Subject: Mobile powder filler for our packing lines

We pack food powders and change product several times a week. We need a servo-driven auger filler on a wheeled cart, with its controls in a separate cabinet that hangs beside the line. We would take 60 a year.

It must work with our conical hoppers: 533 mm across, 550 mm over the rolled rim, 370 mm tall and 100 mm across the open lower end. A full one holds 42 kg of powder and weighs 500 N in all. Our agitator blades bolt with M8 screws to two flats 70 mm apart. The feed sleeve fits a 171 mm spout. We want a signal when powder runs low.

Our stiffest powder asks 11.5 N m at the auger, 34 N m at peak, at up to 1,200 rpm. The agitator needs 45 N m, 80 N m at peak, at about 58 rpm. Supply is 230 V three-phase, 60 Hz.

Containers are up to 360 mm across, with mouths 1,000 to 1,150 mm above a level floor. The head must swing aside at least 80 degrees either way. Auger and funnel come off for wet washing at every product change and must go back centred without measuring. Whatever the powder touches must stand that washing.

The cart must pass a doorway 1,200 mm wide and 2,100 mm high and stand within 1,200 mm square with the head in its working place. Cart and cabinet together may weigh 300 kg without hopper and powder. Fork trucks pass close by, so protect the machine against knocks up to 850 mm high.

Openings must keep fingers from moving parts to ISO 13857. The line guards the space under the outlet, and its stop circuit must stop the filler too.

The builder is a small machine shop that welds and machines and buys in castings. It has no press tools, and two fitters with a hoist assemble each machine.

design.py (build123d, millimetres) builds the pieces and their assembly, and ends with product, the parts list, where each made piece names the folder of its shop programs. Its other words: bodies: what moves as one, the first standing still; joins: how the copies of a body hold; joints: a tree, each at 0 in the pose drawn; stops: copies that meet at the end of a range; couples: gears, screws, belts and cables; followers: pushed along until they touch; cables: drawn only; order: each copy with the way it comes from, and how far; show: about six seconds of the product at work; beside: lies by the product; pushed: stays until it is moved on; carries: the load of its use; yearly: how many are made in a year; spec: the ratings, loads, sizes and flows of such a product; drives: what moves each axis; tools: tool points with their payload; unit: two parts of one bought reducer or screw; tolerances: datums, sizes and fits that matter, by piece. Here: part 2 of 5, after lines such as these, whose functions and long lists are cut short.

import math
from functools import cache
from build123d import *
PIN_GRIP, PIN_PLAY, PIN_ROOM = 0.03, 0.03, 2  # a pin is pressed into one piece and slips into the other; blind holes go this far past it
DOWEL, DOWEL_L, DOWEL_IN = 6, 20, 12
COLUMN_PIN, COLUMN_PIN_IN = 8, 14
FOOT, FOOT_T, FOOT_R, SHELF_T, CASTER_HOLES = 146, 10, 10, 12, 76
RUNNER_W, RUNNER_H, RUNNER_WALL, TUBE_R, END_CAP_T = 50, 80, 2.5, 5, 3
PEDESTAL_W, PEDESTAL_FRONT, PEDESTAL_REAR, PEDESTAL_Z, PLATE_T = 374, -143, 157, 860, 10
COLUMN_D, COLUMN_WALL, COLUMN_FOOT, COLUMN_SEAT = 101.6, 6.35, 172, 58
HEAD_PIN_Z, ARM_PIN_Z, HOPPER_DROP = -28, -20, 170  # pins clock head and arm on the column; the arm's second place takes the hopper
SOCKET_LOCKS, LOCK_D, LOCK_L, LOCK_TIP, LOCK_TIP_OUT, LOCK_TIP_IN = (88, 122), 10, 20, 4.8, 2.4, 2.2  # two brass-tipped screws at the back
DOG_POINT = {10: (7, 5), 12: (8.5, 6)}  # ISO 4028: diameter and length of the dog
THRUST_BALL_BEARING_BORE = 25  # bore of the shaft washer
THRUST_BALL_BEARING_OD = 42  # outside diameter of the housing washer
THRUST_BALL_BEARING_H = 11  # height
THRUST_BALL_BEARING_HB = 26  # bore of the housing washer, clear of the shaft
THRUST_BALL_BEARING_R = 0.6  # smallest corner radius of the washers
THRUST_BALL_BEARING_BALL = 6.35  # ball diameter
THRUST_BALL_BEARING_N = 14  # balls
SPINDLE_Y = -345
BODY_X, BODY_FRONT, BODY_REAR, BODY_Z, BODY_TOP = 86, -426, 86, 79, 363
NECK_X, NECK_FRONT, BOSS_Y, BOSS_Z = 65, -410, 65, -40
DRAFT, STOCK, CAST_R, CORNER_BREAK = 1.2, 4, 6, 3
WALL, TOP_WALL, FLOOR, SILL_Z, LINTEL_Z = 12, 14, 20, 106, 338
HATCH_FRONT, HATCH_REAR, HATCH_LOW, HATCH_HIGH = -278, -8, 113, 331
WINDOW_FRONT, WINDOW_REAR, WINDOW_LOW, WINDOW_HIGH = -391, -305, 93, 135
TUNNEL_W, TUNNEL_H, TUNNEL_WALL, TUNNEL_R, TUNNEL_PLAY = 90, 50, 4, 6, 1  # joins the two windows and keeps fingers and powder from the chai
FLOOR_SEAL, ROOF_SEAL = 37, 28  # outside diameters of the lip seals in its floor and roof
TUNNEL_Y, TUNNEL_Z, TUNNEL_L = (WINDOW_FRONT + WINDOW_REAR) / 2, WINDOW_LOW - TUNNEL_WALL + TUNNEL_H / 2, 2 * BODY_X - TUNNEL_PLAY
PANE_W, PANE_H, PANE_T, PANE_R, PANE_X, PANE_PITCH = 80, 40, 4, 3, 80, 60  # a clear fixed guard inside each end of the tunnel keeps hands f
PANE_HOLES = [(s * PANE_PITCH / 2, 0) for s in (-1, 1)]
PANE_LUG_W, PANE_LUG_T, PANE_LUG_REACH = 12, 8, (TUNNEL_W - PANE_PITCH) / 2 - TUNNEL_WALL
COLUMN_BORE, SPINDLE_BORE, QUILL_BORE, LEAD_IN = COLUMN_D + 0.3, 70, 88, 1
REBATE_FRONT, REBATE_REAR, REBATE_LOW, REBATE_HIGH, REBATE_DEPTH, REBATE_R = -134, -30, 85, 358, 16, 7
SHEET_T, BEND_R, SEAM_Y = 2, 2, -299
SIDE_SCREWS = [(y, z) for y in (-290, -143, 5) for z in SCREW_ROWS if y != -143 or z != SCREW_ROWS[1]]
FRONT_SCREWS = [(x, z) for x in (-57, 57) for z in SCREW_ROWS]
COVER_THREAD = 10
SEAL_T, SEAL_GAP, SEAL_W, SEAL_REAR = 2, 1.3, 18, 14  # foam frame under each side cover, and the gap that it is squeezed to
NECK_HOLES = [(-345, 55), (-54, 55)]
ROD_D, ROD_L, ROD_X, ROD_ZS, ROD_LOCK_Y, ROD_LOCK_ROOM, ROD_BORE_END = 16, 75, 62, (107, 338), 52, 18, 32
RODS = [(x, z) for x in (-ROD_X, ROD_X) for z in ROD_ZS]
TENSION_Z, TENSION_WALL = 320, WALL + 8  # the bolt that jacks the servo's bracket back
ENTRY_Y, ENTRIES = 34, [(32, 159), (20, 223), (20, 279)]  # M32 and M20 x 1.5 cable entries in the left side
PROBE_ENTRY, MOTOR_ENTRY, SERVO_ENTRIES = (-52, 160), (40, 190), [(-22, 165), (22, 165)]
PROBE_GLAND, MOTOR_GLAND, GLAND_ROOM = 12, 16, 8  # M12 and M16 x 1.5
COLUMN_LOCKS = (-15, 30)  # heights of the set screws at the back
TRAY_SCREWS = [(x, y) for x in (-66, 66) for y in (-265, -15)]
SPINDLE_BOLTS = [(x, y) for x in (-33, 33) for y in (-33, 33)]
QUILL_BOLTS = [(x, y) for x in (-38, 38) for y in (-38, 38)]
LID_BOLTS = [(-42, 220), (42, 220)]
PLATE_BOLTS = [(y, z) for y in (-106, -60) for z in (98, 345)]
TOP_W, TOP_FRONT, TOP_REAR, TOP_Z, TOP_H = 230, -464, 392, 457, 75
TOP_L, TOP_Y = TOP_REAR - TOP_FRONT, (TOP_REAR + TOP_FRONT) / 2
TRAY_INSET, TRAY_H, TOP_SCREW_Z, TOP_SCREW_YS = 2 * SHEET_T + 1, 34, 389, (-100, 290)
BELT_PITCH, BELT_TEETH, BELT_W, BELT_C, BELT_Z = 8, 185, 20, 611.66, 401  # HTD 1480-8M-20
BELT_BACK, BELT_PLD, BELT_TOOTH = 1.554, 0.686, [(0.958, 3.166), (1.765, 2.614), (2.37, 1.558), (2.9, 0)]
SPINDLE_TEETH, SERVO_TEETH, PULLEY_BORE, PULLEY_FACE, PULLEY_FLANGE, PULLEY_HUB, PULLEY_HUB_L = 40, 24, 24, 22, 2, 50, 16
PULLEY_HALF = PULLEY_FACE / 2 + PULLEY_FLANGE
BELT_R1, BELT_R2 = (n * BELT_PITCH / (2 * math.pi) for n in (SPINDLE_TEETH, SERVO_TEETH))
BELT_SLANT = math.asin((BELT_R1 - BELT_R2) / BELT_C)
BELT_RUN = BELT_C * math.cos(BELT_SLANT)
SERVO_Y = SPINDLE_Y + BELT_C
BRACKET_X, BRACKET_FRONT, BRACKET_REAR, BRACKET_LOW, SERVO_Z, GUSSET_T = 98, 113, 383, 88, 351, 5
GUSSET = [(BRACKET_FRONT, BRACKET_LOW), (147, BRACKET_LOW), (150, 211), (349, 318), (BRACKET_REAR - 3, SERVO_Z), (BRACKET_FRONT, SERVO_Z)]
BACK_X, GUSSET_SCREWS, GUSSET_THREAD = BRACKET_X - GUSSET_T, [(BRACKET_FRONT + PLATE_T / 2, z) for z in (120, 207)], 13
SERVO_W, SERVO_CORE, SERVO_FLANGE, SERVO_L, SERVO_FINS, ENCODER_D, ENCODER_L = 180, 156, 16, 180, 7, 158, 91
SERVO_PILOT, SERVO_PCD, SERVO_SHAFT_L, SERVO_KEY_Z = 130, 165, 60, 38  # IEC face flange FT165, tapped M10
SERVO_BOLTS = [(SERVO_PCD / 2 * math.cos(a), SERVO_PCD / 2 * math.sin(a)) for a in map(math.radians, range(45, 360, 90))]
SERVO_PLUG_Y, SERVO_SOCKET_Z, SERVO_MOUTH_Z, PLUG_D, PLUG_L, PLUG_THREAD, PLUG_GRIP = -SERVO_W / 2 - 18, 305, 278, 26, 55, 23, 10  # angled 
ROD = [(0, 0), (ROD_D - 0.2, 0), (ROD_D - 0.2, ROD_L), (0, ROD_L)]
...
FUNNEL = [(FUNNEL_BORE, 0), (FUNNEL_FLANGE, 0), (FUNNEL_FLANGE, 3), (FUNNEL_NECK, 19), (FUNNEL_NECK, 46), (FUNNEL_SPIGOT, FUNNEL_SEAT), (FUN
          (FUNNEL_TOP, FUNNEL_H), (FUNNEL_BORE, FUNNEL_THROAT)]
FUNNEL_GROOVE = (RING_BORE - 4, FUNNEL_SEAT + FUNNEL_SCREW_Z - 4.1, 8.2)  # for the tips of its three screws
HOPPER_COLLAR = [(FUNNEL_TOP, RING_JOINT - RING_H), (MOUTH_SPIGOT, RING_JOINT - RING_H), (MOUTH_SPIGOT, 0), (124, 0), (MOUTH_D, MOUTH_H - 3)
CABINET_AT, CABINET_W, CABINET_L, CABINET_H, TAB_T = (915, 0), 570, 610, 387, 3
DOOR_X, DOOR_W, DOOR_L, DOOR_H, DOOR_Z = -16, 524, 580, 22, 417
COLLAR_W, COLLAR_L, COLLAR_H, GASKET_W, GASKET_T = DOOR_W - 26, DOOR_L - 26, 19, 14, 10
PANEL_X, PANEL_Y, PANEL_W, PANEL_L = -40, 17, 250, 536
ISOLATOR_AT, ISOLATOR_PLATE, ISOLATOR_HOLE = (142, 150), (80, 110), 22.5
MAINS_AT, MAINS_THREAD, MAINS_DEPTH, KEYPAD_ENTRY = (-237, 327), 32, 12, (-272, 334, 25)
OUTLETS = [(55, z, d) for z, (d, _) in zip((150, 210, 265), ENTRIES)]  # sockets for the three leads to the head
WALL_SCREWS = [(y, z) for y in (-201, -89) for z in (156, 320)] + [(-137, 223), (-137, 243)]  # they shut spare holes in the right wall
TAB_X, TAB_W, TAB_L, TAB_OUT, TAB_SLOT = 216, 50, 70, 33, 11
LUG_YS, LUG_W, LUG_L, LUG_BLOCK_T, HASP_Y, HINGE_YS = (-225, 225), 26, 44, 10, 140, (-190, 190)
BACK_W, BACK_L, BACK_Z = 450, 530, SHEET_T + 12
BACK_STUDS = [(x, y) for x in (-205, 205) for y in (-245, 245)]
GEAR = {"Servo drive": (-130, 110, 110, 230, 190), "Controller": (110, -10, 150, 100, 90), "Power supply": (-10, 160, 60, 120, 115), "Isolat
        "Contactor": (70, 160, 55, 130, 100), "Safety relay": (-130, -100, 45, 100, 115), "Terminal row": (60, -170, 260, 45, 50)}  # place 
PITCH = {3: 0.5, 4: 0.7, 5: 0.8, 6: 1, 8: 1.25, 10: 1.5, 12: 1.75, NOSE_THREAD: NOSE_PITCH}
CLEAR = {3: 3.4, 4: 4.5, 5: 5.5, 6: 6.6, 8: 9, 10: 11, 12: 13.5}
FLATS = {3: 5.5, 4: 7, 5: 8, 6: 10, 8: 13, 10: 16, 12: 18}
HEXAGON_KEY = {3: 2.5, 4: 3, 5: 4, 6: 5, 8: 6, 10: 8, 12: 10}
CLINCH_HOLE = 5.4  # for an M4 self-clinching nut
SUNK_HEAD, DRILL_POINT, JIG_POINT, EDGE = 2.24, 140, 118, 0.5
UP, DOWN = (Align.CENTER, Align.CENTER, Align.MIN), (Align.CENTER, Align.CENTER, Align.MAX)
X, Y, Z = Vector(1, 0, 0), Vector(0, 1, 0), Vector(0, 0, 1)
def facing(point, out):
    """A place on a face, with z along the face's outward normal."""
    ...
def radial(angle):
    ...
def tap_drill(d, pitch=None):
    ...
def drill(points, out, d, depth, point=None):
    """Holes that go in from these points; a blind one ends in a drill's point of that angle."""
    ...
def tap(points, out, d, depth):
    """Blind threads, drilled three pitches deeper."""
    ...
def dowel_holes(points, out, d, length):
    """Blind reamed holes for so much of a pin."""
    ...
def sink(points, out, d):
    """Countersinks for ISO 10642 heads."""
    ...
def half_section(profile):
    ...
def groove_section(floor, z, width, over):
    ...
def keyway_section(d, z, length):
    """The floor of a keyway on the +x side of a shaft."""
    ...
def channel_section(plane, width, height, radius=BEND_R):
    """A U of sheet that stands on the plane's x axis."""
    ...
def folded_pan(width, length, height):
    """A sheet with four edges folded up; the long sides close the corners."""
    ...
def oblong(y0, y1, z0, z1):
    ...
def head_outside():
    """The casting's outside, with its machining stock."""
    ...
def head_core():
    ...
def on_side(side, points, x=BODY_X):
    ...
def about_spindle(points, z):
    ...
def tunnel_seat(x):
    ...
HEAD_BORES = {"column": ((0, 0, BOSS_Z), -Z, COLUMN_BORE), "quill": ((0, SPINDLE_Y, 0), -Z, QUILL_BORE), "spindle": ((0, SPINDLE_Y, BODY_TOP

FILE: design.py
def make_head():
    far = 2 * BODY_TOP
    with BuildPart() as head:
        add(head_outside())
        add(head_core(), mode=Mode.SUBTRACT)
        with BuildSketch(Plane.XY.offset(BOSS_Z)) as plan:  # faced top, bottom, sides and front
            with Locations((0, BODY_FRONT)):
                Rectangle(2 * BODY_X, far, align=(Align.CENTER, Align.MIN))
            chamfer(plan.vertices().group_by(Axis.Y)[0], CORNER_BREAK)
        extrude(amount=BODY_TOP - BOSS_Z, mode=Mode.INTERSECT)
        with Locations((0, -BOSS_Y, 0)):  # seat of the hopper cover
            Box(far, far, far, align=(Align.CENTER, Align.MAX, Align.MAX), mode=Mode.SUBTRACT)
        for (mouth, out, d), depth in zip(HEAD_BORES.values(), (COLUMN_SEAT - BOSS_Z, FLOOR + 2, TOP_WALL + 2)):
            drill([mouth], out, d, depth)
            with Locations(facing(mouth, out)):
                Cone(d / 2 - LEAD_IN, d / 2 + LEAD_IN, 2 * LEAD_IN, align=DOWN, mode=Mode.SUBTRACT)
        with BuildSketch(Plane.YZ.offset(-BODY_X)):  # rebate for the reducer plate
            with Locations(((REBATE_FRONT + REBATE_REAR) / 2, (REBATE_LOW + REBATE_HIGH) / 2)):
                RectangleRounded(REBATE_REAR - REBATE_FRONT, REBATE_HIGH - REBATE_LOW, REBATE_R)
        extrude(amount=REBATE_DEPTH, mode=Mode.SUBTRACT)
        extrude(tunnel_seat(0), BODY_X, both=True, mode=Mode.SUBTRACT)
        tap(on_side(1, PLATE_BOLTS, REDUCER_FOOT_X), -X, 8, 12)
        tap(about_spindle(QUILL_BOLTS + LID_BOLTS, 0), -Z, 6, 12)
        tap(about_spindle(SPINDLE_BOLTS, BODY_TOP), Z, 8, TOP_WALL + 3)
        tap([(x, y, BODY_TOP) for x, y in TRAY_SCREWS], Z, 6, 12)
        tap([(x, BODY_FRONT, z) for x, z in FRONT_SCREWS], -Y, 4, COVER_THREAD)
        drill([(PROBE_ENTRY[0], BODY_FRONT, PROBE_ENTRY[1])], -Y, PROBE_GLAND, WALL + CAST_R)
        drill([(x, BODY_REAR, z) for x, z in RODS], Y, ROD_D, BODY_REAR - ROD_BORE_END, JIG_POINT)
        drill([(x, BODY_REAR, z) for x, z in SERVO_ENTRIES], Y, MOTOR_GLAND, WALL + CAST_R)
        drill([(0, BOSS_Y, z) for z in COLUMN_LOCKS], Y, 12, BOSS_Y / 2)  # M12
        drill([(0, -BOSS_Y, HEAD_PIN_Z)], -Y, COLUMN_PIN - PIN_GRIP, BOSS_Y / 2)
        drill([(0, BODY_REAR, TENSION_Z)], Y, 8, TENSION_WALL + CAST_R)  # M8
        for side in (-1, 1):
            tap(on_side(side, SIDE_SCREWS), X * side, 4, COVER_THREAD)
            drill(on_side(side, [(ROD_LOCK_Y, z) for z in ROD_ZS]), X * side, 8, BODY_X - ROD_X)  # M8
            drill(on_side(side, NECK_HOLES, NECK_X), X * side, 10, 4, DRILL_POINT)
        drill(on_side(1, [MOTOR_ENTRY]), X, MOTOR_GLAND, WALL + 2)
        for d, z in ENTRIES:
            drill(on_side(-1, [(ENTRY_Y, z)]), -X, d, WALL + 2)
    return head.part


def make_front_cover():
    """Stands with its front on z = 0 and its wings up; y is the head's height."""
    wing = SEAM_Y - BODY_FRONT + SHEET_T - 0.5
    with BuildPart() as cover:
        extrude(channel_section(Plane.XZ.offset(-BODY_Z - 1), 2 * (BODY_X + SHEET_T), wing, 2 * BEND_R), BODY_TOP - BODY_Z - 1.5, dir=Y)
        with BuildSketch(Plane.YZ):
            with Locations(((WINDOW_LOW + WINDOW_HIGH) / 2, (WINDOW_FRONT + WINDOW_REAR) / 2 - BODY_FRONT + SHEET_T)):
                RectangleRounded(WINDOW_HIGH - WINDOW_LOW, WINDOW_REAR - WINDOW_FRONT, BEND_R)
        extrude(amount=2 * BODY_X, both=True, mode=Mode.SUBTRACT)
        drill([(-x, z, 0) for x, z in FRONT_SCREWS], -Z, CLEAR[4], SHEET_T)
        drill([(-PROBE_ENTRY[0], PROBE_ENTRY[1], 0)], -Z, PROBE_GLAND + GLAND_ROOM, SHEET_T)
    return cover.part


def make_window_tunnel():
    """x is the head's y, and y its height."""
    with BuildPart() as tunnel:
        with BuildSketch():
            RectangleRounded(TUNNEL_W, TUNNEL_H, TUNNEL_R)
            RectangleRounded(TUNNEL_W - 2 * TUNNEL_WALL, TUNNEL_H - 2 * TUNNEL_WALL, TUNNEL_R - TUNNEL_WALL, mode=Mode.SUBTRACT)
        extrude(amount=TUNNEL_L / 2, both=True)
        for side, d in ((-1, FLOOR_SEAL), (1, ROOF_SEAL)):
            drill([(SPINDLE_Y - TUNNEL_Y, side * TUNNEL_H / 2, 0)], Y * side, d, TUNNEL_WALL)
    return tunnel.part


def make_window_lug():
    """About its thread; its square end, toward +x, is welded to the tunnel's wall."""
    with BuildPart() as lug:
        with BuildSketch():
            Circle(PANE_LUG_W / 2)
            Rectangle(PANE_LUG_REACH, PANE_LUG_W, align=(Align.MIN, Align.CENTER))
        extrude(amount=PANE_LUG_T)
        Hole(2)  # M4
    return lug.part


def make_window_pane():
    with BuildPart() as pane:
        with BuildSketch():
            RectangleRounded(PANE_W, PANE_H, PANE_R)
            with Locations(*PANE_HOLES):
                Circle(CLEAR[4] / 2, mode=Mode.SUBTRACT)
        extrude(amount=PANE_T)
    return pane.part


def side_cover_outline():
    """x is the head's y, and y its height."""
    with BuildSketch() as outline:
        Polygon(*oblong(SEAM_Y, BODY_REAR - 1, BODY_Z + 1, BODY_TOP - 0.5), align=None)
        fillet(outline.vertices(), BEND_R)
        with Locations(*SIDE_SCREWS):
            Circle(CLEAR[4] / 2, mode=Mode.SUBTRACT)
        with Locations(*[(ROD_LOCK_Y, z) for z in ROD_ZS]):  # the cover comes off over the bolts that hold the belt's tension
            Circle(ROD_LOCK_ROOM / 2, mode=Mode.SUBTRACT)
    return outline.sketch


def make_left_cover():
    with BuildPart() as cover:
        extrude(side_cover_outline(), SHEET_T)
        for d, z in ENTRIES:
            drill([(ENTRY_Y, z, SHEET_T)], Z, d + 6, SHEET_T)
    return cover.part


def make_right_cover():
    with BuildPart() as cover:
        extrude(side_cover_outline(), SHEET_T)
        with BuildSketch():  # for the reducer's neck
            with Locations((MOTOR_Y, MOTOR_Z)):
                RectangleRounded(REDUCER_NECK + CHAIN_TAKE_UP + 2, REDUCER_NECK + 4, BEND_R)
        extrude(amount=SHEET_T, mode=Mode.SUBTRACT)
        drill([(*MOTOR_ENTRY, SHEET_T)], Z, MOTOR_GLAND + GLAND_ROOM, SHEET_T)
    return cover.part


def make_cover_gasket():
    """x is the head's y, and y its height."""
    front, rear, low, high = SEAM_Y, SEAL_REAR, BODY_Z + 1, BODY_TOP - 0.5
    with BuildPart() as gasket:
        with BuildSketch() as outline:
            Polygon(*oblong(front, rear, low, high), align=None)
            Polygon(*oblong(front + SEAL_W, rear - SEAL_W, low + SEAL_W, high - SEAL_W), align=None, mode=Mode.SUBTRACT)
            fillet(outline.vertices(), BEND_R)
            with Locations(*SIDE_SCREWS):
                Circle(CLEAR[4] / 2, mode=Mode.SUBTRACT)
        extrude(amount=SEAL_T)
    return gasket.part


def make_neck_gasket():
    width, height = REDUCER_NECK - 2 * NECK_GRIP, REDUCER_NECK - 1 - 2 * NECK_GRIP
    with BuildPart() as gasket:
        with BuildSketch():
            RectangleRounded(width + 2 * NECK_GASKET_W, height + 2 * NECK_GASKET_W, FOOT_R)
            RectangleRounded(width, height, FOOT_R - NECK_GRIP, mode=Mode.SUBTRACT)
        extrude(amount=NECK_GASKET_T)
    return gasket.part


def make_tray():
    width = TOP_W - TRAY_INSET
    with BuildPart() as tray:
        add(folded_pan(width, TOP_L - TRAY_INSET, TRAY_H))
        with BuildSketch():
            with Locations((0, SPINDLE_Y - TOP_Y)):
                Circle(CARTRIDGE_FLANGE / 2 + 1, mode=Mode.ADD)
            with Locations((0, SERVO_Y - TOP_Y)):
                SlotCenterToCenter(ROD_D, 2 * BELT_R2 + 14, rotation=90)
            with Locations(*[(x, y - TOP_Y) for x, y in TRAY_SCREWS]):
                Circle(CLEAR[6] / 2)
        extrude(amount=SHEET_T, mode=Mode.SUBTRACT)
        drill([(width / 2, y - TOP_Y, TOP_SCREW_Z - BODY_TOP) for y in TOP_SCREW_YS], X, CLINCH_HOLE, width)
    return tray.part


def make_top_cover():
    """Lies on its top, as it is folded."""
    with BuildPart() as cover:
        add(folded_pan(TOP_W, TOP_L, TOP_H))
        drill([(TOP_W / 2, y - TOP_Y, TOP_Z - TOP_SCREW_Z) for y in TOP_SCREW_YS], X, CLEAR[4], TOP_W)
    return cover.part


# ================================================================ servo bracket
def make_bracket_back():
    """x across the head, y its height."""
    with BuildPart() as back:
        with BuildSketch():
            Polygon(*oblong(-BACK_X, BACK_X, BRACKET_LOW, SERVO_Z), align=None)
            with Locations(*RODS):
                Circle(CLEAR[8] / 2, mode=Mode.SUBTRACT)
            with Locations(*SERVO_ENTRIES):
                Circle(MOTOR_GLAND / 2 + GLAND_ROOM - 2, mode=Mode.SUBTRACT)
        extrude(amount=PLATE_T)
        for side in (-1, 1):
            drill([(side * BACK_X, z, PLATE_T / 2) for _, z in GUSSET_SCREWS], X * side, tap_drill(5), GUSSET_THREAD + 3 * PITCH[5], JIG_POINT)
            drill([(side * BACK_X, z, PLATE_T / 2) for _, z in GUSSET_SCREWS], X * side, 5, GUSSET_THREAD)  # M5
    return back.part


def make_motor_plate():
    with BuildPart() as plate:
        with BuildSketch():
            Polygon(*oblong(-BRACKET_X, BRACKET_X, BRACKET_FRONT - SERVO_Y, BRACKET_REAR - SERVO_Y), align=None)
            Circle(SERVO_PILOT / 2 + 0.15, mode=Mode.SUBTRACT)
            with Locations(*SERVO_BOLTS):
                Circle(CLEAR[10] / 2, mode=Mode.SUBTRACT)
        extrude(amount=PLATE_T)
        sink([(x, y, PLATE_T) for x, y in SERVO_BOLTS], Z, 10)
    return plate.part


def make_gusset():
    with BuildPart() as gusset:
        with BuildSketch() as outline:
            Polygon(*GUSSET, align=None)
            fillet(outline.vertices().filter_by(lambda v: abs(v.Y - GUSSET[2][1]) < 1), 2 * PLATE_T)
            with Locations(*GUSSET_SCREWS):
                Circle(CLEAR[5] / 2, mode=Mode.SUBTRACT)
        extrude(amount=GUSSET_T)
    return gusset.part


def make_bracket_rod():
    with BuildPart() as rod:
        revolve(half_section(ROD), Axis.Z)
        tap([(0, 0, ROD_L)], Z, 8, 18)
    return rod.part


# ================================================================ auger drive
def make_spindle_housing():
    with BuildPart() as housing:
        revolve(half_section(SPINDLE_HOUSING), Axis.Z)
        drill([(x, y, CARTRIDGE_FLANGE_T) for x, y in SPINDLE_BOLTS], Z, CLEAR[8], CARTRIDGE_FLANGE_T)
    return housing.part


def make_bearing_cap():
    with BuildPart() as cap:
        revolve(half_section(BEARING_CAP), Axis.Z)
        drill([(x, y, CAP_T) for x, y in SPINDLE_BOLTS], Z, CLEAR[8], CAP_T)
    return cap.part


def make_bearing_sleeve():
    with BuildPart() as sleeve:
        revolve(half_section(BEARING_SLEEVE), Axis.Z)
    return sleeve.part


def make_spindle():
    with BuildPart() as spindle:
        revolve(half_section(SPINDLE), Axis.Z)
        revolve(groove_section(*NOSE_RELIEF, SPINDLE_NOSE), Axis.Z, mode=Mode.SUBTRACT)
        extrude(keyway_section(PULLEY_BORE, SPINDLE_KEY_Z, LONG_KEY_L), KEY_H, mode=Mode.SUBTRACT)
        with BuildSketch(Plane.YZ):  # the drive pin finds this slot at each half turn of the shaft
            with Locations((0, PIN_Z)):
                SlotCenterToCenter(2 * AUGER_ADJUST, PIN_SLOT, rotation=90)
        extrude(amount=SPINDLE_NOSE, both=True, mode=Mode.SUBTRACT)
    return spindle.part


def make_drive_pin():
    """Its threaded head seats on the spindle's nose, at z = 0."""
    with BuildPart() as pin:
        revolve(half_section(DRIVE_PIN), Axis.Z)
        extrude(hexagon(PIN_HEAD / 2, PIN_HEAD_L), -PIN_SOCKET, mode=Mode.SUBTRACT)
    return pin.part


def make_auger_shaft():
    with BuildPart() as shaft:
        revolve(half_section(AUGER_SHAFT), Axis.Z)
        tap([(0, 0, SHAFT_TOP)], Z, NOSE_THREAD, SHAFT_THREAD)
        drill([(0, 0, SHAFT_TOP)], Z, SPINDLE_NOSE, SHAFT_PILOT)
        drill([(0, 0, SHAFT_END)], -Z, AUGER_CORE, AUGER_BORE, DRILL_POINT)
        drill([(SHAFT_NECK / 2, 0, PIN_Z)], X, PIN_D, SHAFT_NECK)
        drill([(SHAFT_NECK / 2, 0, PIN_Z)], X, PIN_HEAD, SHAFT_NECK / 2)  # M8
        drill([(SHAFT_NECK / 2, 0, HEIGHT_LOCK_Z)], X, 6, SHAFT_NECK / 2)  # M6
        drill([(0, SHAFT_D / 2, BAYONET_Z)], Y, BAYONET_PIN - PIN_GRIP, SHAFT_D / 2)
        drill([(SHAFT_D / 2, 0, AUGER_LOCK_Z)], X, 8, SHAFT_D / 2)  # M8
    return shaft.part


def make_auger():
    """Right-handed: it feeds downward when it turns anticlockwise, seen from above."""
    core = AUGER_CORE - 0.06
    with BuildPart() as turn:
        with BuildLine():
            path = Helix(AUGER_PITCH, AUGER_PITCH, AUGER_D / 2)
        with BuildSketch(Plane.XZ):
            Polygon(*oblong(core / 2 - 1, AUGER_D / 2, 0, AUGER_FLIGHT), align=None)
        sweep(path=path, is_frenet=True)
    with BuildPart() as auger:
        with Locations(*[(0, 0, k * AUGER_PITCH) for k in range(-1, 3)]):
            add(turn.part)
        Box(2 * AUGER_D, 2 * AUGER_D, AUGER_FLIGHT_L, align=UP, mode=Mode.INTERSECT)
        Cylinder(core / 2, AUGER_L, rotation=(0, 0, 90), align=UP)
        chamfer(auger.edges().sort_by(Axis.Z)[-1], EDGE)
        with BuildSketch(Plane.YZ.offset(GROOVE_FLOOR)):  # bayonet: the way in; once the auger is turned home, the lock screw stands in it and bars the way back
            with Locations((0, (BAYONET_TRACKS[0] + AUGER_L) / 2)):
                SlotCenterToCenter(AUGER_L - BAYONET_TRACKS[0], BAYONET_W, rotation=90)
        extrude(amount=AUGER_CORE, mode=Mode.SUBTRACT)
        for plane, way in ((Plane.YZ.offset(TRACK_FLOOR), X), (Plane.XZ.offset(-TRACK_FLOOR), Y)):  # level quarter turns: their flanks take the thrust, and the drive's torque keeps them shut
            with BuildSketch(plane):
                with Locations(*[(AUGER_CORE / 2, z) for z in BAYONET_TRACKS]):
                    SlotCenterToCenter(AUGER_CORE, BAYONET_W)
            extrude(amount=AUGER_CORE, dir=way, mode=Mode.SUBTRACT)
    return auger.part


# ================================================================ agitator drive
def make_quill():
    with BuildPart() as quill:
        revolve(half_section(QUILL), Axis.Z)
        for floor, z, width in QUILL_GROOVES:
            revolve(groove_section(floor, z, width, QUILL_SEAT + 1), Axis.Z, mode=Mode.SUBTRACT)
        extrude(keyway_section(QUILL_SEAT, SPROCKET_KEY_Z, KEY_L), KEY_H, mode=Mode.SUBTRACT)
        for side in (X, -X):  # flats and threads for the two blades
            with Locations(facing(side * HUB_FLATS / 2 + Z * (HUB_END + HUB_TOP) / 2, side)):
                Box(HUB_D, HUB_D, HUB_D, align=UP, mode=Mode.SUBTRACT)
            tap([side * HUB_FLATS / 2 + Z * BLADE_BOLT_Z], side, 8, 9)
    return quill.part


def make_quill_housing():
    with BuildPart() as housing:
        revolve(half_section(QUILL_HOUSING), Axis.Z)
        revolve(groove_section(*QUILL_HOUSING_GROOVE, QUILL_BEARING - 1), Axis.Z, mode=Mode.SUBTRACT)
        revolve(groove_section(*O_RING_GROOVE, QUILL_BORE), Axis.Z, mode=Mode.SUBTRACT)
        drill([(x, y, QUILL_FLANGE_Z) for x, y in QUILL_BOLTS], -Z, CLEAR[6], -LID_T - QUILL_FLANGE_Z)
    return housing.part


def make_inner_spacer():
    with BuildPart() as spacer:
        revolve(half_section(INNER_SPACER), Axis.Z)
    return spacer.part

def make_outer_spacer():
    with BuildPart() as spacer:
        revolve(half_section(OUTER_SPACER), Axis.Z)
    return spacer.part


def make_motor_adapter():
    with BuildPart() as adapter:
        revolve(half_section(MOTOR_ADAPTER), Axis.Z)
        drill([(x, y, ADAPTER_L) for x, y in MOTOR_BOLTS], Z, CLEAR[8], MOTOR_FLANGE_T)
        drill([(x, y, ADAPTER_L) for x, y in ADAPTER_BOLTS], Z, CLEAR[6], ADAPTER_L)
        drill([(x, y, ADAPTER_L) for x, y in ADAPTER_BOLTS], Z, ADAPTER_CBORE, ADAPTER_L - ADAPTER_GRIP)
    return adapter.part


BOARD_STUDS = [(BOARD_Y + y, BOARD_Z + z) for y, z in BOARD_HOLES]
STRIP_SCREWS = [(STRIP_Y, STRIP_Z + z) for z in STRIP_HOLES]


def make_reducer_plate():
    """x is the head's y, and y its height. The slots tension the chain."""
    with BuildPart() as plate:
        with BuildSketch() as outline:
            Polygon(*oblong(REBATE_FRONT + 8, REBATE_REAR - 10, REBATE_LOW + 1, REBATE_HIGH - 1), align=None)
            Polygon(*oblong(PLATE_TAB[0], REBATE_REAR - 10, HATCH_LOW + 8, PLATE_TAB[1]), align=None)
            fillet(outline.vertices(), CAST_R)
            with Locations(*PLATE_BOLTS):
                SlotCenterToCenter(CHAIN_TAKE_UP, CLEAR[8], mode=Mode.SUBTRACT)
            with Locations(*[(REDUCER_Y + y, MOTOR_Z + z) for y, z in REDUCER_BOLTS]):
                Circle(CLEAR[8] / 2, mode=Mode.SUBTRACT)
        extrude(amount=REDUCER_PLATE_T)
        drill([(*p, REDUCER_PLATE_T) for p in CARRIER_STUDS], Z, 4, REDUCER_PLATE_T)  # M4
        drill([(*EARTH_STUD, REDUCER_PLATE_T)], Z, 6, REDUCER_PLATE_T)  # M6
    return plate.part


def make_board_carrier():
    """x is the head's y, and y its height. It turns the board and the terminals toward the left hatch."""
    with BuildPart() as carrier:
        with BuildSketch() as outline:
            Polygon(*CARRIER, align=None)
            fillet(outline.vertices(), 3)
            with Locations(*CARRIER_STUDS):
                Circle(CLEAR[4] / 2, mode=Mode.SUBTRACT)
        extrude(amount=CARRIER_T)
        drill([(*p, CARRIER_T) for p in BOARD_STUDS + STRIP_SCREWS], Z, 3, CARRIER_T)  # M3
    return carrier.part


def make_junction_board():
    with BuildPart() as board:
        with BuildSketch():
            Rectangle(BOARD_L, BOARD_W)
            with Locations(*BOARD_HOLES):
                Circle(1.6, mode=Mode.SUBTRACT)
        extrude(amount=BOARD_T)
    return board.part


# ================================================================ hopper cover
HAND_SCREWS = [(PORT_X, PORT_Y + y) for y in (-HAND_SCREW, HAND_SCREW)]


def make_hopper_cover():
    with BuildPart() as cover:
        with BuildSketch():
            Circle(LID_R)
            Circle(QUILL_BORE / 2 + 0.25, mode=Mode.SUBTRACT)
            with Locations(*QUILL_BOLTS, *LID_BOLTS):
                Circle(CLEAR[6] / 2, mode=Mode.SUBTRACT)
            with Locations((0, INLET_Y)):
                Circle(INLET_D / 2 - INLET_WALL, mode=Mode.SUBTRACT)
            with Locations(PROBE_AT):
                Circle(PROBE_THREAD / 2 + 0.25, mode=Mode.SUBTRACT)
            with Locations((PORT_X, PORT_Y)):  # to look in and top up through; no finger reaches the blades
                with GridLocations(*GRID_PITCH, *GRID_COUNT):
                    SlotOverall(GRID_SLOT_L, GRID_SLOT, mode=Mode.SUBTRACT)
        extrude(amount=LID_T)
    return cover.part


def make_cover_rim():
    with BuildPart() as rim:
        Cylinder(LID_R + RIM_T, RIM_H, align=UP)
        Hole(LID_R)
    return rim.part


def make_inlet():
    """The feed's sleeve goes over it and shuts it."""
    with BuildPart() as inlet:
        with BuildSketch(Plane.XY.offset(-INLET_D / 2)):
            Circle(INLET_D / 2)
            Circle(INLET_D / 2 - INLET_WALL, mode=Mode.SUBTRACT)
        extrude(amount=INLET_L + INLET_D / 2)
        split(bisect_by=Plane.XY.rotated((-INLET_LEAN, 0, 0)))
    return inlet.part


def make_hand_lid():
    with BuildPart() as lid:
        with BuildSketch():
            RectangleRounded(HAND_LID_W, HAND_LID_L, HAND_LID_R)
            with Locations((0, -HAND_SCREW), (0, HAND_SCREW)):
                Circle(3.5, mode=Mode.SUBTRACT)  # clears the weld stud's flange
        extrude(amount=LID_T)
    return lid.part


def make_baffle():
    with BuildPart() as baffle:
        with BuildSketch() as outline:
            Rectangle(BAFFLE_W, BAFFLE_H, align=(Align.CENTER, Align.MAX))
            fillet(outline.vertices().group_by(Axis.Y)[0], FOOT_R)
            with Locations((0, 1.5 * BAFFLE_HOLE - BAFFLE_H)):
                Circle(BAFFLE_HOLE / 2, mode=Mode.SUBTRACT)
        extrude(amount=LID_T)
    return baffle.part


def make_cover_peg():
    with BuildPart() as peg:
        Cylinder(PEG_D / 2, PEG_L, align=UP)
    return peg.part


HOOK_TIP = -LID_T - RIM_GASKET_SQUEEZED


def make_rim_clamp():
    """A hook bolt; x points outward, and z = 0 is the cover's top. Its nut draws its tip up inside the rim, under the hopper's bead; slackened, it turns aside in its lug."""
    with BuildPart() as hook:
        with BuildLine(Plane.XZ) as path:
            leg = Line((0, HOOK_TOP), (0, HOOK_BEND_Z))
            bend = JernArc(leg @ 1, leg % 1, HOOK_R, -180)
            Line(bend @ 1, (-2 * HOOK_R, HOOK_TIP))
        with BuildSketch(Plane.XY.offset(HOOK_TOP)):
            Circle(HOOK_D / 2)
        sweep(path=path.line)
    return hook.part


def make_clamp_lug():
    with BuildPart() as lug:
        with BuildSketch() as outline:
            with Locations(((CLAMP_LUG_W - CLAMP_LUG_L) / 2, 0)):
                Rectangle(CLAMP_LUG_L, CLAMP_LUG_W)
            fillet(outline.vertices().group_by(Axis.X)[-1], CLAMP_LUG_W / 2 - 2)
            Circle(CLEAR[HOOK_D] / 2, mode=Mode.SUBTRACT)
        extrude(amount=CLAMP_LUG_T)
    return lug.part


def make_rim_gasket():
    with BuildPart() as gasket:
        Cylinder(LID_R - 0.5, RIM_GASKET_T, align=UP)
        Hole(LID_R - 0.5 - RIM_GASKET_W)
    return gasket.part


def make_probe_feeler():
    with BuildPart() as feeler:
        with BuildLine(Plane.XZ) as path:
            drop = Line((0, FEELER_THREAD), (0, -FEELER_DROP))
            bend = JernArc(drop @ 1, drop % 1, FEELER_R, FEELER_BEND)
            PolarLine(bend @ 1, FEELER_L, FEELER_BEND - 90)
        with BuildSketch(Plane.XY.offset(FEELER_THREAD)):
            Circle(FEELER_D / 2)
        sweep(path=path.line)
    return feeler.part


# ================================================================ hopper arm
FLANK = Vector(ARM_L - ARM_SHOULDER, ARM_NOSE_X - ARM_X).normalized()
FLANK_HOLE = (ARM_X - (FLANK_HOLE_Y + ARM_SHOULDER) * FLANK.Y / FLANK.X, FLANK_HOLE_Y, FLANK_HOLE_Z)


def make_arm():
    with BuildPart() as arm:
        with BuildSketch():
            Polygon(*ARM_PLAN, align=None)
            Circle(COLUMN_D / 2, mode=Mode.SUBTRACT)
        extrude(amount=ARM_NOSE_H, dir=-Z)
        with BuildSketch(Plane.YZ):  # the underside falls toward the nose
            Polygon((-ARM_SLOPE_END, -ARM_NOSE_H), (0, -ARM_NOSE_H), (0, -ARM_H), (-ARM_SHOULDER, -ARM_H), align=None)
        extrude(amount=ARM_X, both=True, mode=Mode.SUBTRACT)
        tap([(x, -CLAMP_SLIT, z) for x, z in ARM_BOLTS], Y, 8, ARM_THREAD)
        tap([(x, -ARM_L, z) for x, z in ANGLE_BOLTS], -Y, 8, ARM_THREAD)
        dowel_holes([(x, -ARM_L, z) for x, z in ANGLE_DOWELS], -Y, DOWEL - PIN_GRIP, DOWEL_IN)
        dowel_holes([(0, 1 - COLUMN_D / 2, ARM_PIN_Z)], Y, COLUMN_PIN - PIN_GRIP, COLUMN_PIN_IN + 1)
        drill([FLANK_HOLE], FLANK, FLANK_HOLE_D, FLANK_HOLE_DEPTH, JIG_POINT)
    return arm.part


def make_arm_cap():
    with BuildPart() as cap:
        with BuildSketch(Plane.XY.offset((ARM_CAP_H - ARM_H) / 2)):
            Polygon(*oblong(-ARM_X, ARM_X, CLAMP_SLIT, ARM_CAP_Y), align=None)
            Circle(COLUMN_D / 2, mode=Mode.SUBTRACT)
        extrude(amount=-ARM_CAP_H)
        drill([(x, ARM_CAP_Y, z) for x, z in ARM_BOLTS], Y, CLEAR[8], ARM_CAP_Y)
        drill([(x, ARM_CAP_Y, z) for x, z in ARM_BOLTS], Y, ARM_CBORE, ARM_CAP_Y - ARM_CBORE_Y)
    return cap.part


RING_THREADS, FOOT_DOWELS = ([(x, y + SPINDLE_Y + ARM_L, ANGLE_FOOT_T - ARM_NOSE_H) for x, y in points] for points in (RING_BOLTS, RING_DOWELS))


def make_angle_bracket():
    with BuildPart() as bracket:
        with BuildSketch(Plane.YZ):
            Polygon(*oblong(-ANGLE_T, 0, -ARM_NOSE_H, 0), align=None)
            Polygon(*oblong(-ANGLE_FOOT, 0, -ARM_NOSE_H, ANGLE_FOOT_T - ARM_NOSE_H), align=None)
        extrude(amount=ARM_NOSE_X, both=True)
        drill([(x, -ANGLE_T, z) for x, z in ANGLE_BOLTS], -Y, CLEAR[8], ANGLE_T)
        drill(RING_THREADS, Z, 8, ANGLE_FOOT_T)  # M8
        dowel_holes([(x, 0, z) for x, z in ANGLE_DOWELS], Y, DOWEL + PIN_PLAY, DOWEL_L - DOWEL_IN)
        drill(FOOT_DOWELS, Z, DOWEL - PIN_GRIP, ANGLE_FOOT_T)  # open below, for the drill and reamer that go on into the ring
    return bracket.part


def make_coupling_ring():
    with BuildPart() as ring:
        with BuildSketch() as plan:
            Circle(RING_D / 2)
            Rectangle(2 * RING_TONGUE_X, RING_TONGUE, align=(Align.CENTER, Align.MIN))
            fillet(plan.vertices().filter_by(lambda v: v.Y > 1), RING_R)
            Circle(RING_BORE / 2, mode=Mode.SUBTRACT)
            with Locations(*RING_BOLTS):
                Circle(CLEAR[8] / 2, mode=Mode.SUBTRACT)
        extrude(amount=RING_H)
        for angle in RING_SCREW_ANGLES:
            drill([radial(angle) * (RING_D / 2 + 1) + Z * z for z in (FUNNEL_SCREW_Z, MOUTH_SCREW_Z)], radial(angle), 8, RING_D / 4)  # M8
        dowel_holes([(x, y, 0) for x, y in RING_DOWELS], -Z, DOWEL + PIN_PLAY, DOWEL_L - DOWEL_IN)
    return ring.part


def make_funnel():
    with BuildPart() as funnel:
        revolve(half_section(FUNNEL), Axis.Z)
        fillet(funnel.edges().filter_by(GeomType.CIRCLE).filter_by(lambda e: abs(2 * e.radius - FUNNEL_NECK) < 0.1), FUNNEL_R)
        revolve(groove_section(*FUNNEL_GROOVE, RING_BORE), Axis.Z, mode=Mode.SUBTRACT)
    return funnel.part


def make_hopper_collar():
    with BuildPart() as collar:
        revolve(half_section(HOPPER_COLLAR), Axis.Z)
    return collar.part


# ================================================================ cabinet
def make_cabinet_shell():
    with BuildPart() as shell:
        extrude(channel_section(Plane.XZ, CABINET_W, CABINET_H), CABINET_L / 2 - SHEET_T, both=True)
        for y, z, d in (KEYPAD_ENTRY, *OUTLETS):
            drill([(-CABINET_W / 2, y, z)], -X, d + 0.5, SHEET_T)
        drill([(CABINET_W / 2, y, z) for y, z in WALL_SCREWS], X, CLEAR[4], SHEET_T)
    return shell.part


def make_cabinet_top():
    with BuildPart() as end:
        with BuildSketch() as outline:
            Rectangle(CABINET_W, CABINET_H, align=(Align.CENTER, Align.MIN))
            fillet(outline.vertices().group_by(Axis.Y)[0], BEND_R + SHEET_T)
        extrude(amount=SHEET_T)
    return end.part


def make_cabinet_bottom():
    with BuildPart() as end:
        add(make_cabinet_top())
        with Locations(MAINS_AT):
            Hole(MAINS_THREAD / 2 + 0.25)
    return end.part


def make_cabinet_frame():
    with BuildPart() as frame:
        with BuildSketch():
            Rectangle(CABINET_W, CABINET_L)
            with Locations((DOOR_X, 0)):
                RectangleRounded(COLLAR_W - 2 * SHEET_T, COLLAR_L - 2 * SHEET_T, BEND_R, mode=Mode.SUBTRACT)
        extrude(amount=SHEET_T)
    return frame.part


def make_door_collar():
    """Two of these angles make the rim that the door's gasket seals on; its corner is at the origin."""
    with BuildPart() as collar:
        with BuildSketch():
            RectangleRounded(2 * COLLAR_W, 2 * COLLAR_L, BEND_R + SHEET_T, align=(Align.MIN, Align.MIN))
            with Locations((SHEET_T, SHEET_T)):
                RectangleRounded(2 * COLLAR_W, 2 * COLLAR_L, BEND_R, align=(Align.MIN, Align.MIN), mode=Mode.SUBTRACT)
            Rectangle(COLLAR_W - SHEET_T - 0.3, COLLAR_L, align=(Align.MIN, Align.MIN), mode=Mode.INTERSECT)
        extrude(amount=COLLAR_H)
    return collar.part


def make_door():
    """Lies on its face, as it is folded."""
    with BuildPart() as door:
        add(folded_pan(DOOR_W, DOOR_L, DOOR_H))
        drill([(DOOR_X - ISOLATOR_AT[0], ISOLATOR_AT[1], 0)], -Z, ISOLATOR_HOLE, SHEET_T)
    return door.part


def make_door_gasket():
    with BuildPart() as gasket:
        with BuildSketch():
            RectangleRounded(COLLAR_W + GASKET_W - SHEET_T, COLLAR_L + GASKET_W - SHEET_T, GASKET_W)
            RectangleRounded(COLLAR_W - GASKET_W - SHEET_T, COLLAR_L - GASKET_W - SHEET_T, BEND_R, mode=Mode.SUBTRACT)
        extrude(amount=GASKET_T)  # the collar squeezes it to 7
    return gasket.part


def make_door_panel():
    with BuildPart() as panel:
        with BuildSketch():
            RectangleRounded(PANEL_W, PANEL_L, BEND_R)
        extrude(amount=SHEET_T)
    return panel.part


def make_mounting_tab():
    with BuildPart() as tab:
        with BuildSketch():
            with Locations((0, TAB_OUT - TAB_L / 2)):
                RectangleRounded(TAB_W, TAB_L, TUBE_R)
            with Locations((0, TAB_OUT)):
                SlotOverall(4 * TAB_SLOT, TAB_SLOT, rotation=90, mode=Mode.SUBTRACT)
        extrude(amount=TAB_T)
    return tab.part


def make_door_lug():
    with BuildPart() as lug:
        with BuildSketch() as outline:
            Rectangle(LUG_W, LUG_L)
            fillet(outline.vertices().group_by(Axis.X)[-1], TUBE_R)
            Circle(CLEAR[6] / 2, mode=Mode.SUBTRACT)
        extrude(amount=TAB_T)
    return lug.part


def make_clamp_block():
    with BuildPart() as block:
        with BuildSketch():
            RectangleRounded(LUG_W - 4, LUG_L, TUBE_R)
        extrude(amount=LUG_BLOCK_T)
        Hole(3)  # M6
    return block.part


GEAR_SCREWS = {name: [(x, y + s * (length / 2 + 8)) for s in (-1, 1)] for name, (x, y, _, length, _) in GEAR.items()}


def make_back_plate():
    with BuildPart() as plate:
        with BuildSketch():
            RectangleRounded(BACK_W, BACK_L, FOOT_R)
            with Locations(*BACK_STUDS):
                Circle(CLEAR[6] / 2, mode=Mode.SUBTRACT)
        extrude(amount=SHEET_T)
        drill([(*p, SHEET_T) for pair in GEAR_SCREWS.values() for p in pair], Z, CLINCH_HOLE, SHEET_T)
    return plate.part


# ================================================================ bought: fasteners
def hexagon(across_flats, z=0):
    with BuildSketch(Plane.XY.offset(z)) as outline:
        RegularPolygon(across_flats / 2, 6, major_radius=False)
    return outline.sketch


@cache
def make_cap_screw(d, length):
    with BuildPart() as screw:
        Cylinder({3: 5.5, 4: 7, 5: 8.5, 6: 10, 8: 13, 10: 16}[d] / 2, d, align=UP)
        chamfer(screw.edges().sort_by(Axis.Z)[-1], 0.08 * d)
        Cylinder(d / 2, length, align=DOWN)
        extrude(hexagon(HEXAGON_KEY[d], d), -0.55 * d, mode=Mode.SUBTRACT)
    return screw.part


@cache
def make_button_screw(d, length):
    head, high = {4: (7.6, 2.2), 5: (9.5, 2.75), 6: (10.5, 3.3)}[d]
    with BuildPart() as screw:
        with BuildSketch(Plane.XZ):
            with BuildLine():
                Polyline((0.2 * head, high), (0, high), (0, -length), (d / 2, -length), (d / 2, 0), (head / 2, 0), (head / 2, 0.15 * high))
                RadiusArc((head / 2, 0.15 * high), (0.2 * head, high), -0.55 * head)
            make_face()
        revolve(axis=Axis.Z)
        extrude(hexagon(0.6 * d, high), -0.6 * high, mode=Mode.SUBTRACT)
    return screw.part


def make_flanged_screw(d, length):
    flange, thick = {4: (9.4, 0.8)}[d]  # ISO 7380-2
    with BuildPart() as screw:
        add(make_button_screw(d, length))
        Cylinder(flange / 2, thick, align=UP)
    return screw.part


@cache
def make_sunk_screw(d, length):
    with BuildPart() as screw:
        Cone(d / 2, SUNK_HEAD * d / 2, (SUNK_HEAD - 1) * d / 2, align=DOWN)
        Cylinder(d / 2, length, align=DOWN)
        extrude(hexagon(HEXAGON_KEY[d] - 1), -0.4 * d, mode=Mode.SUBTRACT)
    return screw.part


@cache
def make_bolt(d, length):
    with BuildPart() as bolt:
        extrude(hexagon(FLATS[d]), {6: 4, 8: 5.3, 10: 6.4}[d])
        Cylinder(d / 2, length, align=DOWN)
    return bolt.part


@cache
def make_set_screw(d, length):
    with BuildPart() as screw:
        Cylinder(d / 2, length, align=DOWN)
        chamfer(screw.edges().sort_by(Axis.Z)[0], 0.6)
        extrude(hexagon(d / 2), -0.39 * length, mode=Mode.SUBTRACT)
    return screw.part


@cache
def make_dog_screw(d, length):
    dog, dog_length = DOG_POINT[d]
    with BuildPart() as screw:
        Cylinder(d / 2, length - dog_length, align=DOWN)
        chamfer(screw.edges().filter_by(GeomType.CIRCLE), 0.6)
        Cylinder(dog / 2, length, align=DOWN)
        extrude(hexagon(d / 2), -0.4 * d, mode=Mode.SUBTRACT)
    return screw.part


def make_brass_tip_screw():
    """The end of its tip is z = 0."""
    with BuildPart() as screw:
        with Locations((0, 0, LOCK_TIP_OUT)):
            Cylinder(LOCK_D / 2, LOCK_L - LOCK_TIP_OUT, align=UP)
        chamfer(screw.edges().filter_by(GeomType.CIRCLE), 0.6 * PITCH[LOCK_D])
        drill([(0, 0, LOCK_TIP_OUT)], -Z, LOCK_TIP, LOCK_TIP_IN)
        extrude(hexagon(LOCK_D / 2, LOCK_L), -0.6 * LOCK_D, mode=Mode.SUBTRACT)
    return screw.part


def make_brass_tip():
    with BuildPart() as tip:
        Cylinder(LOCK_TIP / 2, LOCK_TIP_OUT + LOCK_TIP_IN, align=UP)
        chamfer(tip.edges().sort_by(Axis.Z)[0], 0.08 * LOCK_TIP)
    return tip.part


def wings(d):
    with BuildPart() as head:
        with BuildSketch(Plane.XZ):
            Polygon((-0.9 * d, 0.46 * d), (0.9 * d, 0.46 * d), (2.5 * d, 2.3 * d), (1.7 * d, 2.6 * d), (0.6 * d, 1.3 * d), (-0.6 * d, 1.3 * d), (-1.7 * d, 2.6 * d), (-2.5 * d, 2.3 * d), align=None)
        extrude(amount=0.2 * d, both=True)
        Cone(d, 0.8 * d, 1.3 * d, align=UP)
    return head.part


def make_knurled_nut(d):
    with BuildPart() as nut:
        Cylinder(d, 1.3 * d, align=UP)
        with Locations((0, 0, 1.3 * d)):
            Cylinder(2 * d, d, align=UP)
        Hole(d / 2)
    return nut.part


@cache
def make_wing_nut(d):
    with BuildPart() as nut:
        add(wings(d))
        Hole(d / 2)
    return nut.part


@cache
def make_nut(d, across_flats, height):
    with BuildPart() as nut:
        extrude(hexagon(across_flats), height)
        Hole(d / 2)
    return nut.part


@cache
def make_ring(bore, outside, height):
    """Washers, bushes and bearing rings."""
    with BuildPart() as ring:
        Cylinder(outside / 2, height, align=UP)
        Hole(bore / 2)
    return ring.part


@cache
def make_pin(d, length):
    with BuildPart() as pin:
        Cylinder(d / 2, length, align=UP)
        chamfer(pin.edges().filter_by(GeomType.CIRCLE), d / 10)
    return pin.part


@cache
def make_key(length):
    """Its back lies on x = 0 and its length along z."""
    with BuildPart() as key:
        with BuildSketch(Plane.YZ):
            SlotOverall(length, KEY_W, rotation=90)
        extrude(amount=KEY_H)
    return key.part


@cache
def make_circlip(bore, outside, thickness, lug):
    """lug: how far out its plier lugs lie."""
    with BuildPart() as clip:
        with BuildSketch():
            Circle(outside / 2)
            Circle(bore / 2, mode=Mode.SUBTRACT)
            with Locations((-bore / 10, -lug), (bore / 10, -lug)):
                Circle(bore / 20)
            Rectangle(bore / 12, outside, align=(Align.CENTER, Align.MAX), mode=Mode.SUBTRACT)
        extrude(amount=thickness)
    return clip.part


@cache
def make_standoff(d, height):
    undercut = 1.5 * PITCH[d]
    with BuildPart() as standoff:
        Cylinder(0.59 * FLATS[d], height, align=UP)
        chamfer(standoff.edges().filter_by(GeomType.CIRCLE), 0.08 * FLATS[d])
        with BuildSketch():
            RegularPolygon(FLATS[d] / 2, 6, major_radius=False, rotation=30)
        extrude(amount=height, mode=Mode.INTERSECT)
        drill([(0, 0, height)], Z, d, 2 * d)
        Cylinder(d / 2 - 0.65 * PITCH[d], undercut, align=DOWN)
        with Locations((0, 0, -undercut)):
            Cylinder(d / 2, 2 * d - undercut, align=DOWN)
        chamfer(standoff.edges().group_by(Axis.Z)[0], 0.6 * PITCH[d])
    return standoff.part


def make_lock_nut():
    with BuildPart() as nut:
        extrude(hexagon(FLATS[8]), 6.8)
        with Locations((0, 0, 6.8)):
            Cone(6.1, 5.2, 2.4, align=UP)
        Hole(4)
    return nut.part


def make_clinch_nut():
    with BuildPart() as nut:
        Cylinder(3.95, 2, align=UP)
        Cylinder(CLINCH_HOLE / 2, 0.9, align=DOWN)
        Hole(2)
    return nut.part


def make_weld_stud():
    with BuildPart() as stud:
        Cylinder(3.25, 1, align=UP)
        Cylinder(2.5, 12, align=UP)
    return stud.part


def make_o_ring(bore, cord):
    with BuildPart() as ring:
        Torus((bore + cord) / 2, cord / 2)
    return ring.part


@cache
def make_gland(d):
    flats, nut, height = {12: (15, 16.7, 22), 16: (19, 21.2, 25)}[d]
    with BuildPart() as gland:
        Cylinder(d / 2, 8, align=DOWN)
        extrude(hexagon(flats), 3.5)
        Cylinder(0.47 * d, 5.5, align=UP)
        with Locations((0, 0, 5.5)):
            Cylinder(nut / 2, height - 5.5, align=UP)
        fillet(gland.edges().sort_by(Axis.Z)[-1], 3)
        Hole(0.25 * d)
    return gland.part


# ================================================================ bought: bearings, seals, belt and chain
@cache
def make_seal(d, outside, width):
    room = (outside - d) / 2
    case = [(0.93, 0), (1, 0.1), (1, 0.9), (0.93, 1), (0.76, 1), (0.72, 0.95), (0.72, 0.28)]
    lip = [(0.3, 0.28), (0.25, 0.42), (0.3, 0.56), (0.36, 0.8), (0.3, 0.95), (0.23, 0.95), (0, 0.72), (0.205, 0.28), (0.22, 0)]
    with BuildPart() as seal:
        with BuildSketch(Plane.XZ):
            Polygon(*[(d / 2 + a * room, b * width) for a, b in case], *[(d / 2 + a * width, b * width) for a, b in lip], align=None)
        revolve(axis=Axis.Z)
    return seal.part


def thrust_ball_bearing_helper(bore, outside):
    with BuildPart() as washer:
        Cylinder(outside / 2, (THRUST_BALL_BEARING_H - 0.55 * THRUST_BALL_BEARING_BALL) / 2, align=(Align.CENTER, Align.CENTER, Align.MIN))
        Cylinder(bore / 2, THRUST_BALL_BEARING_H, mode=Mode.SUBTRACT)
        fillet(washer.edges().filter_by(GeomType.CIRCLE).group_by(Axis.Z)[0], THRUST_BALL_BEARING_R)
        with Locations((0, 0, THRUST_BALL_BEARING_H / 2 + 0.02 * THRUST_BALL_BEARING_BALL - 0.02)):
            Torus((THRUST_BALL_BEARING_BORE + THRUST_BALL_BEARING_OD) / 4, 0.52 * THRUST_BALL_BEARING_BALL, mode=Mode.SUBTRACT)  # the groove that the balls run in
    return washer.part


def make_thrust_ball_bearing_housing_washer():
    return thrust_ball_bearing_helper(THRUST_BALL_BEARING_HB, THRUST_BALL_BEARING_OD)


def make_thrust_ball_bearing_balls():
    with BuildPart() as balls:
        Cylinder((THRUST_BALL_BEARING_BORE + THRUST_BALL_BEARING_OD) / 4 + 0.58 * THRUST_BALL_BEARING_BALL, 0.35 * THRUST_BALL_BEARING_BALL)  # the cage
        Cylinder((THRUST_BALL_BEARING_BORE + THRUST_BALL_BEARING_OD) / 4 - 0.58 * THRUST_BALL_BEARING_BALL, THRUST_BALL_BEARING_H, mode=Mode.SUBTRACT)
        with PolarLocations((THRUST_BALL_BEARING_BORE + THRUST_BALL_BEARING_OD) / 4, THRUST_BALL_BEARING_N):
            Sphere(THRUST_BALL_BEARING_BALL / 2)
    return Pos(0, 0, THRUST_BALL_BEARING_H / 2) * balls.part


def make_thrust_ball_bearing_shaft_washer():
    return Location((0, 0, THRUST_BALL_BEARING_H), (180, 0, 0)) * thrust_ball_bearing_helper(THRUST_BALL_BEARING_BORE, THRUST_BALL_BEARING_OD - 0.2)


def belt_point(s, h):
    """The point s along the belt, clockwise from the top of the spindle's pulley, and h outside the pitch line."""
    sin, cos, wrap = math.sin(BELT_SLANT), math.cos(BELT_SLANT), BELT_R2 * (math.pi - 2 * BELT_SLANT)
    if s < BELT_RUN:
        return (BELT_R1 + h) * sin + s * cos, (BELT_R1 + h) * cos - s * sin
    if s < BELT_RUN + wrap:
        turn = math.pi / 2 - BELT_SLANT - (s - BELT_RUN) / BELT_R2
        return BELT_C + (BELT_R2 + h) * math.cos(turn), (BELT_R2 + h) * math.sin(turn)
    s -= BELT_RUN + wrap
    if s < BELT_RUN:
        return BELT_C + (BELT_R2 + h) * sin - s * cos, -(BELT_R2 + h) * cos - s * sin
    turn = BELT_SLANT - math.pi / 2 - (s - BELT_RUN) / BELT_R1
    return (BELT_R1 + h) * math.cos(turn), (BELT_R1 + h) * math.sin(turn)


def make_belt():
    half = [(u, -BELT_PLD - depth) for u, depth in BELT_TOOTH]
    teeth = [belt_point((k + 0.5) * BELT_PITCH + u, h) for k in range(BELT_TEETH) for u, h in [(-u, h) for u, h in half[::-1]] + half]
    (x1, y1), (x2, y2) = belt_point(0, BELT_BACK), belt_point(BELT_RUN, BELT_BACK)
    with BuildPart() as belt:
        with BuildLine() as back:
            Line((x1, y1), (x2, y2))
            ThreePointArc((x2, y2), (BELT_C + BELT_R2 + BELT_BACK, 0), (x2, -y2))
            Line((x2, -y2), (x1, -y1))
            ThreePointArc((x1, -y1), (-BELT_R1 - BELT_BACK, 0), (x1, y1))
        extrude(Face(back.wire(), [Wire.make_polygon(teeth)]), BELT_W, dir=Z)
    return belt.part


def make_pulley(teeth, hub_side, phase):
    """Centred on its teeth; the keyway and the set screw are toward +x, the first groove at the angle phase."""
    radius = teeth * BELT_PITCH / (2 * math.pi) - BELT_PLD - 0.03
    with BuildSketch() as groove:
        Polygon((0.3, 3.3), (-3.5, 2.4), (-3.5, -2.4), (0.3, -3.3), align=None)
        fillet(groove.vertices().sort_by(Axis.X)[:2], 2)
    with BuildPart() as pulley:
        with BuildSketch():
            Circle(radius)
            with PolarLocations(radius, teeth, start_angle=phase):
                add(groove.sketch, mode=Mode.SUBTRACT)
        extrude(amount=PULLEY_FACE / 2, both=True)
        with Locations(*[(0, 0, s * (PULLEY_FACE + PULLEY_FLANGE) / 2) for s in (-1, 1)]):
            Cylinder(radius + 3.5, PULLEY_FLANGE)
        with Locations((0, 0, hub_side * (PULLEY_HALF + PULLEY_HUB_L / 2))):
            Cylinder(PULLEY_HUB / 2, PULLEY_HUB_L)
        Hole(PULLEY_BORE / 2)
        Box(PULLEY_BORE / 2 + KEY_H - KEY_SINK + 0.3, KEY_W, 4 * PULLEY_FACE, align=(Align.MIN, Align.CENTER, Align.CENTER), mode=Mode.SUBTRACT)
        drill([(PULLEY_HUB / 2, 0, hub_side * (PULLEY_HALF + PULLEY_HUB_L / 2))], X, 6, PULLEY_HUB / 2)
    return pulley.part


def make_sprocket(bore, set_screw):
    seat = 0.505 * CHAIN_ROLLER
    with BuildSketch() as gap:
        Circle(seat)
        Polygon((-0.42 * seat, -0.9 * seat), (seat, -1.6 * seat), (seat, 1.6 * seat), (-0.42 * seat, 0.9 * seat), align=None)
    with BuildPart() as sprocket:
        with BuildSketch():
            Circle(SPROCKET_OD / 2)
            with PolarLocations(CHAIN_R, SPROCKET_TEETH):
                add(gap.sketch, mode=Mode.SUBTRACT)
        extrude(amount=SPROCKET_T)
        Cylinder(SPROCKET_HUB / 2, SPROCKET_L, align=UP)
        Hole(bore / 2)
        Box(bore / 2 + KEY_H - KEY_SINK + 0.3, KEY_W, SPROCKET_L, align=(Align.MIN, Align.CENTER, Align.MIN), mode=Mode.SUBTRACT)
        if set_screw:
            drill([(0, SPROCKET_HUB / 2, SPROCKET_L - 9)], Y, 6, SPROCKET_HUB / 2)
    return sprocket.part


def chain_links():
    """The middle of each link, clockwise from the top of the first sprocket."""
    run, step, pins = CHAIN_C / CHAIN_PITCH, 360 / SPROCKET_TEETH, []
    for k in range(CHAIN_LINKS // 2):
        pin = Vector(k * CHAIN_PITCH, CHAIN_R) if k < run else Vector(CHAIN_C, 0) + Vector(0, CHAIN_R).rotate(Axis.Z, -(k - run) * step)
        pins.append(pin)
    pins += [Vector(CHAIN_C, 0) - pin for pin in pins]
    return [Location((p + q) / 2, (0, 0, math.degrees(math.atan2(q.Y - p.Y, q.X - p.X)))) for p, q in zip(pins, pins[1:] + pins[:1])]

def make_chain():
    with BuildPart() as inner:
        with BuildSketch(*[Plane.XY.offset(z) for z in (-CHAIN_INNER / 2, CHAIN_INSIDE / 2)]):
            SlotCenterToCenter(CHAIN_PITCH, CHAIN_H)
        extrude(amount=(CHAIN_INNER - CHAIN_INSIDE) / 2)
        with GridLocations(CHAIN_PITCH, 1, 2, 1):
            Cylinder(CHAIN_ROLLER / 2, CHAIN_INSIDE)
    with BuildPart() as outer:
        with BuildSketch(*[Plane.XY.offset(z) for z in (-CHAIN_INNER / 2 - CHAIN_PLATE - 0.1, CHAIN_INNER / 2 + 0.1)]):
            SlotCenterToCenter(CHAIN_PITCH, CHAIN_H - 1)
        extrude(amount=CHAIN_PLATE)
        with GridLocations(CHAIN_PITCH, 1, 2, 1):
            Cylinder(CHAIN_PIN / 2, CHAIN_PIN_L)
    with BuildPart() as chain:
        with Locations(*chain_links()[::2]):
            add(inner.part)
        with Locations(*chain_links()[1::2]):
            add(outer.part)
    return chain.part


# ================================================================ bought: motors and reducer
def make_servo_case():
    """The flange's face is z = 0; the sockets are toward -y."""
    with BuildPart() as case:
        with BuildSketch():
            RectangleRounded(SERVO_CORE, SERVO_CORE, 14)
            for turn in (0, 90):
                with Locations(Rotation(0, 0, turn)):
                    with GridLocations(20, 1, SERVO_FINS, 1):
                        Rectangle(8, SERVO_W)
        extrude(amount=-SERVO_L)
        with BuildSketch():
            RectangleRounded(SERVO_W, SERVO_W, 20)
        extrude(amount=-SERVO_FLANGE)
        Cylinder(SERVO_PILOT / 2, 3.5, align=UP)
        with Locations(*[(x, SERVO_PLUG_Y, SERVO_SOCKET_Z - SERVO_Z) for x, _ in SERVO_ENTRIES]):  # power and encoder sockets
            with Locations((0, -PLUG_D / 2, 0)):
                Box(PLUG_D, PLUG_D / 2 - SERVO_PLUG_Y - SERVO_CORE / 2, PLUG_D, align=(Align.CENTER, Align.MIN, Align.CENTER))
            Cylinder(PLUG_THREAD / 2, SERVO_SOCKET_Z - SERVO_MOUTH_Z, align=DOWN)
        drill([(x, y, 0) for x, y in SERVO_BOLTS], Z, 10, 20)
        drill([(0, 0, 4)], Z, 30.2, 34)
        drill([(0, 0, -30)], Z, 81, 120)
        drill([(0, 0, -150)], Z, 20.2, SERVO_L - 150)
    return case.part


def make_servo_plug():
    """The socket's mouth is z = 0."""
    with BuildPart() as plug:
        revolve(half_section([(0, PLUG_GRIP - PLUG_L), (16, PLUG_GRIP - PLUG_L), (22, -30), (22, -8), (PLUG_D, -8), (PLUG_D, PLUG_GRIP), (PLUG_THREAD, PLUG_GRIP), (PLUG_THREAD, 0), (0, 0)]), Axis.Z)
    return plug.part


def make_servo_encoder():
    with BuildPart() as housing:
        with BuildSketch() as outline:
            Rectangle(ENCODER_D, ENCODER_D)
            chamfer(outline.vertices(), 30)
        extrude(amount=-ENCODER_L)
        fillet(housing.faces().sort_by(Axis.Z)[0].edges(), 4)
        with Locations(facing((0, ENCODER_D / 2, -ENCODER_L + 26), Y)):  # capped service socket
            Cylinder(13, 12, align=UP)
            with Locations((0, 0, 12)):
                Cylinder(17, 14, align=UP)
        with Locations((-ENCODER_D / 2, -12, -ENCODER_L + 34)):  # rating plate
            Box(2, 36, 56)
        drill([(0, 0, 0)], Z, 61, 14)
    return housing.part
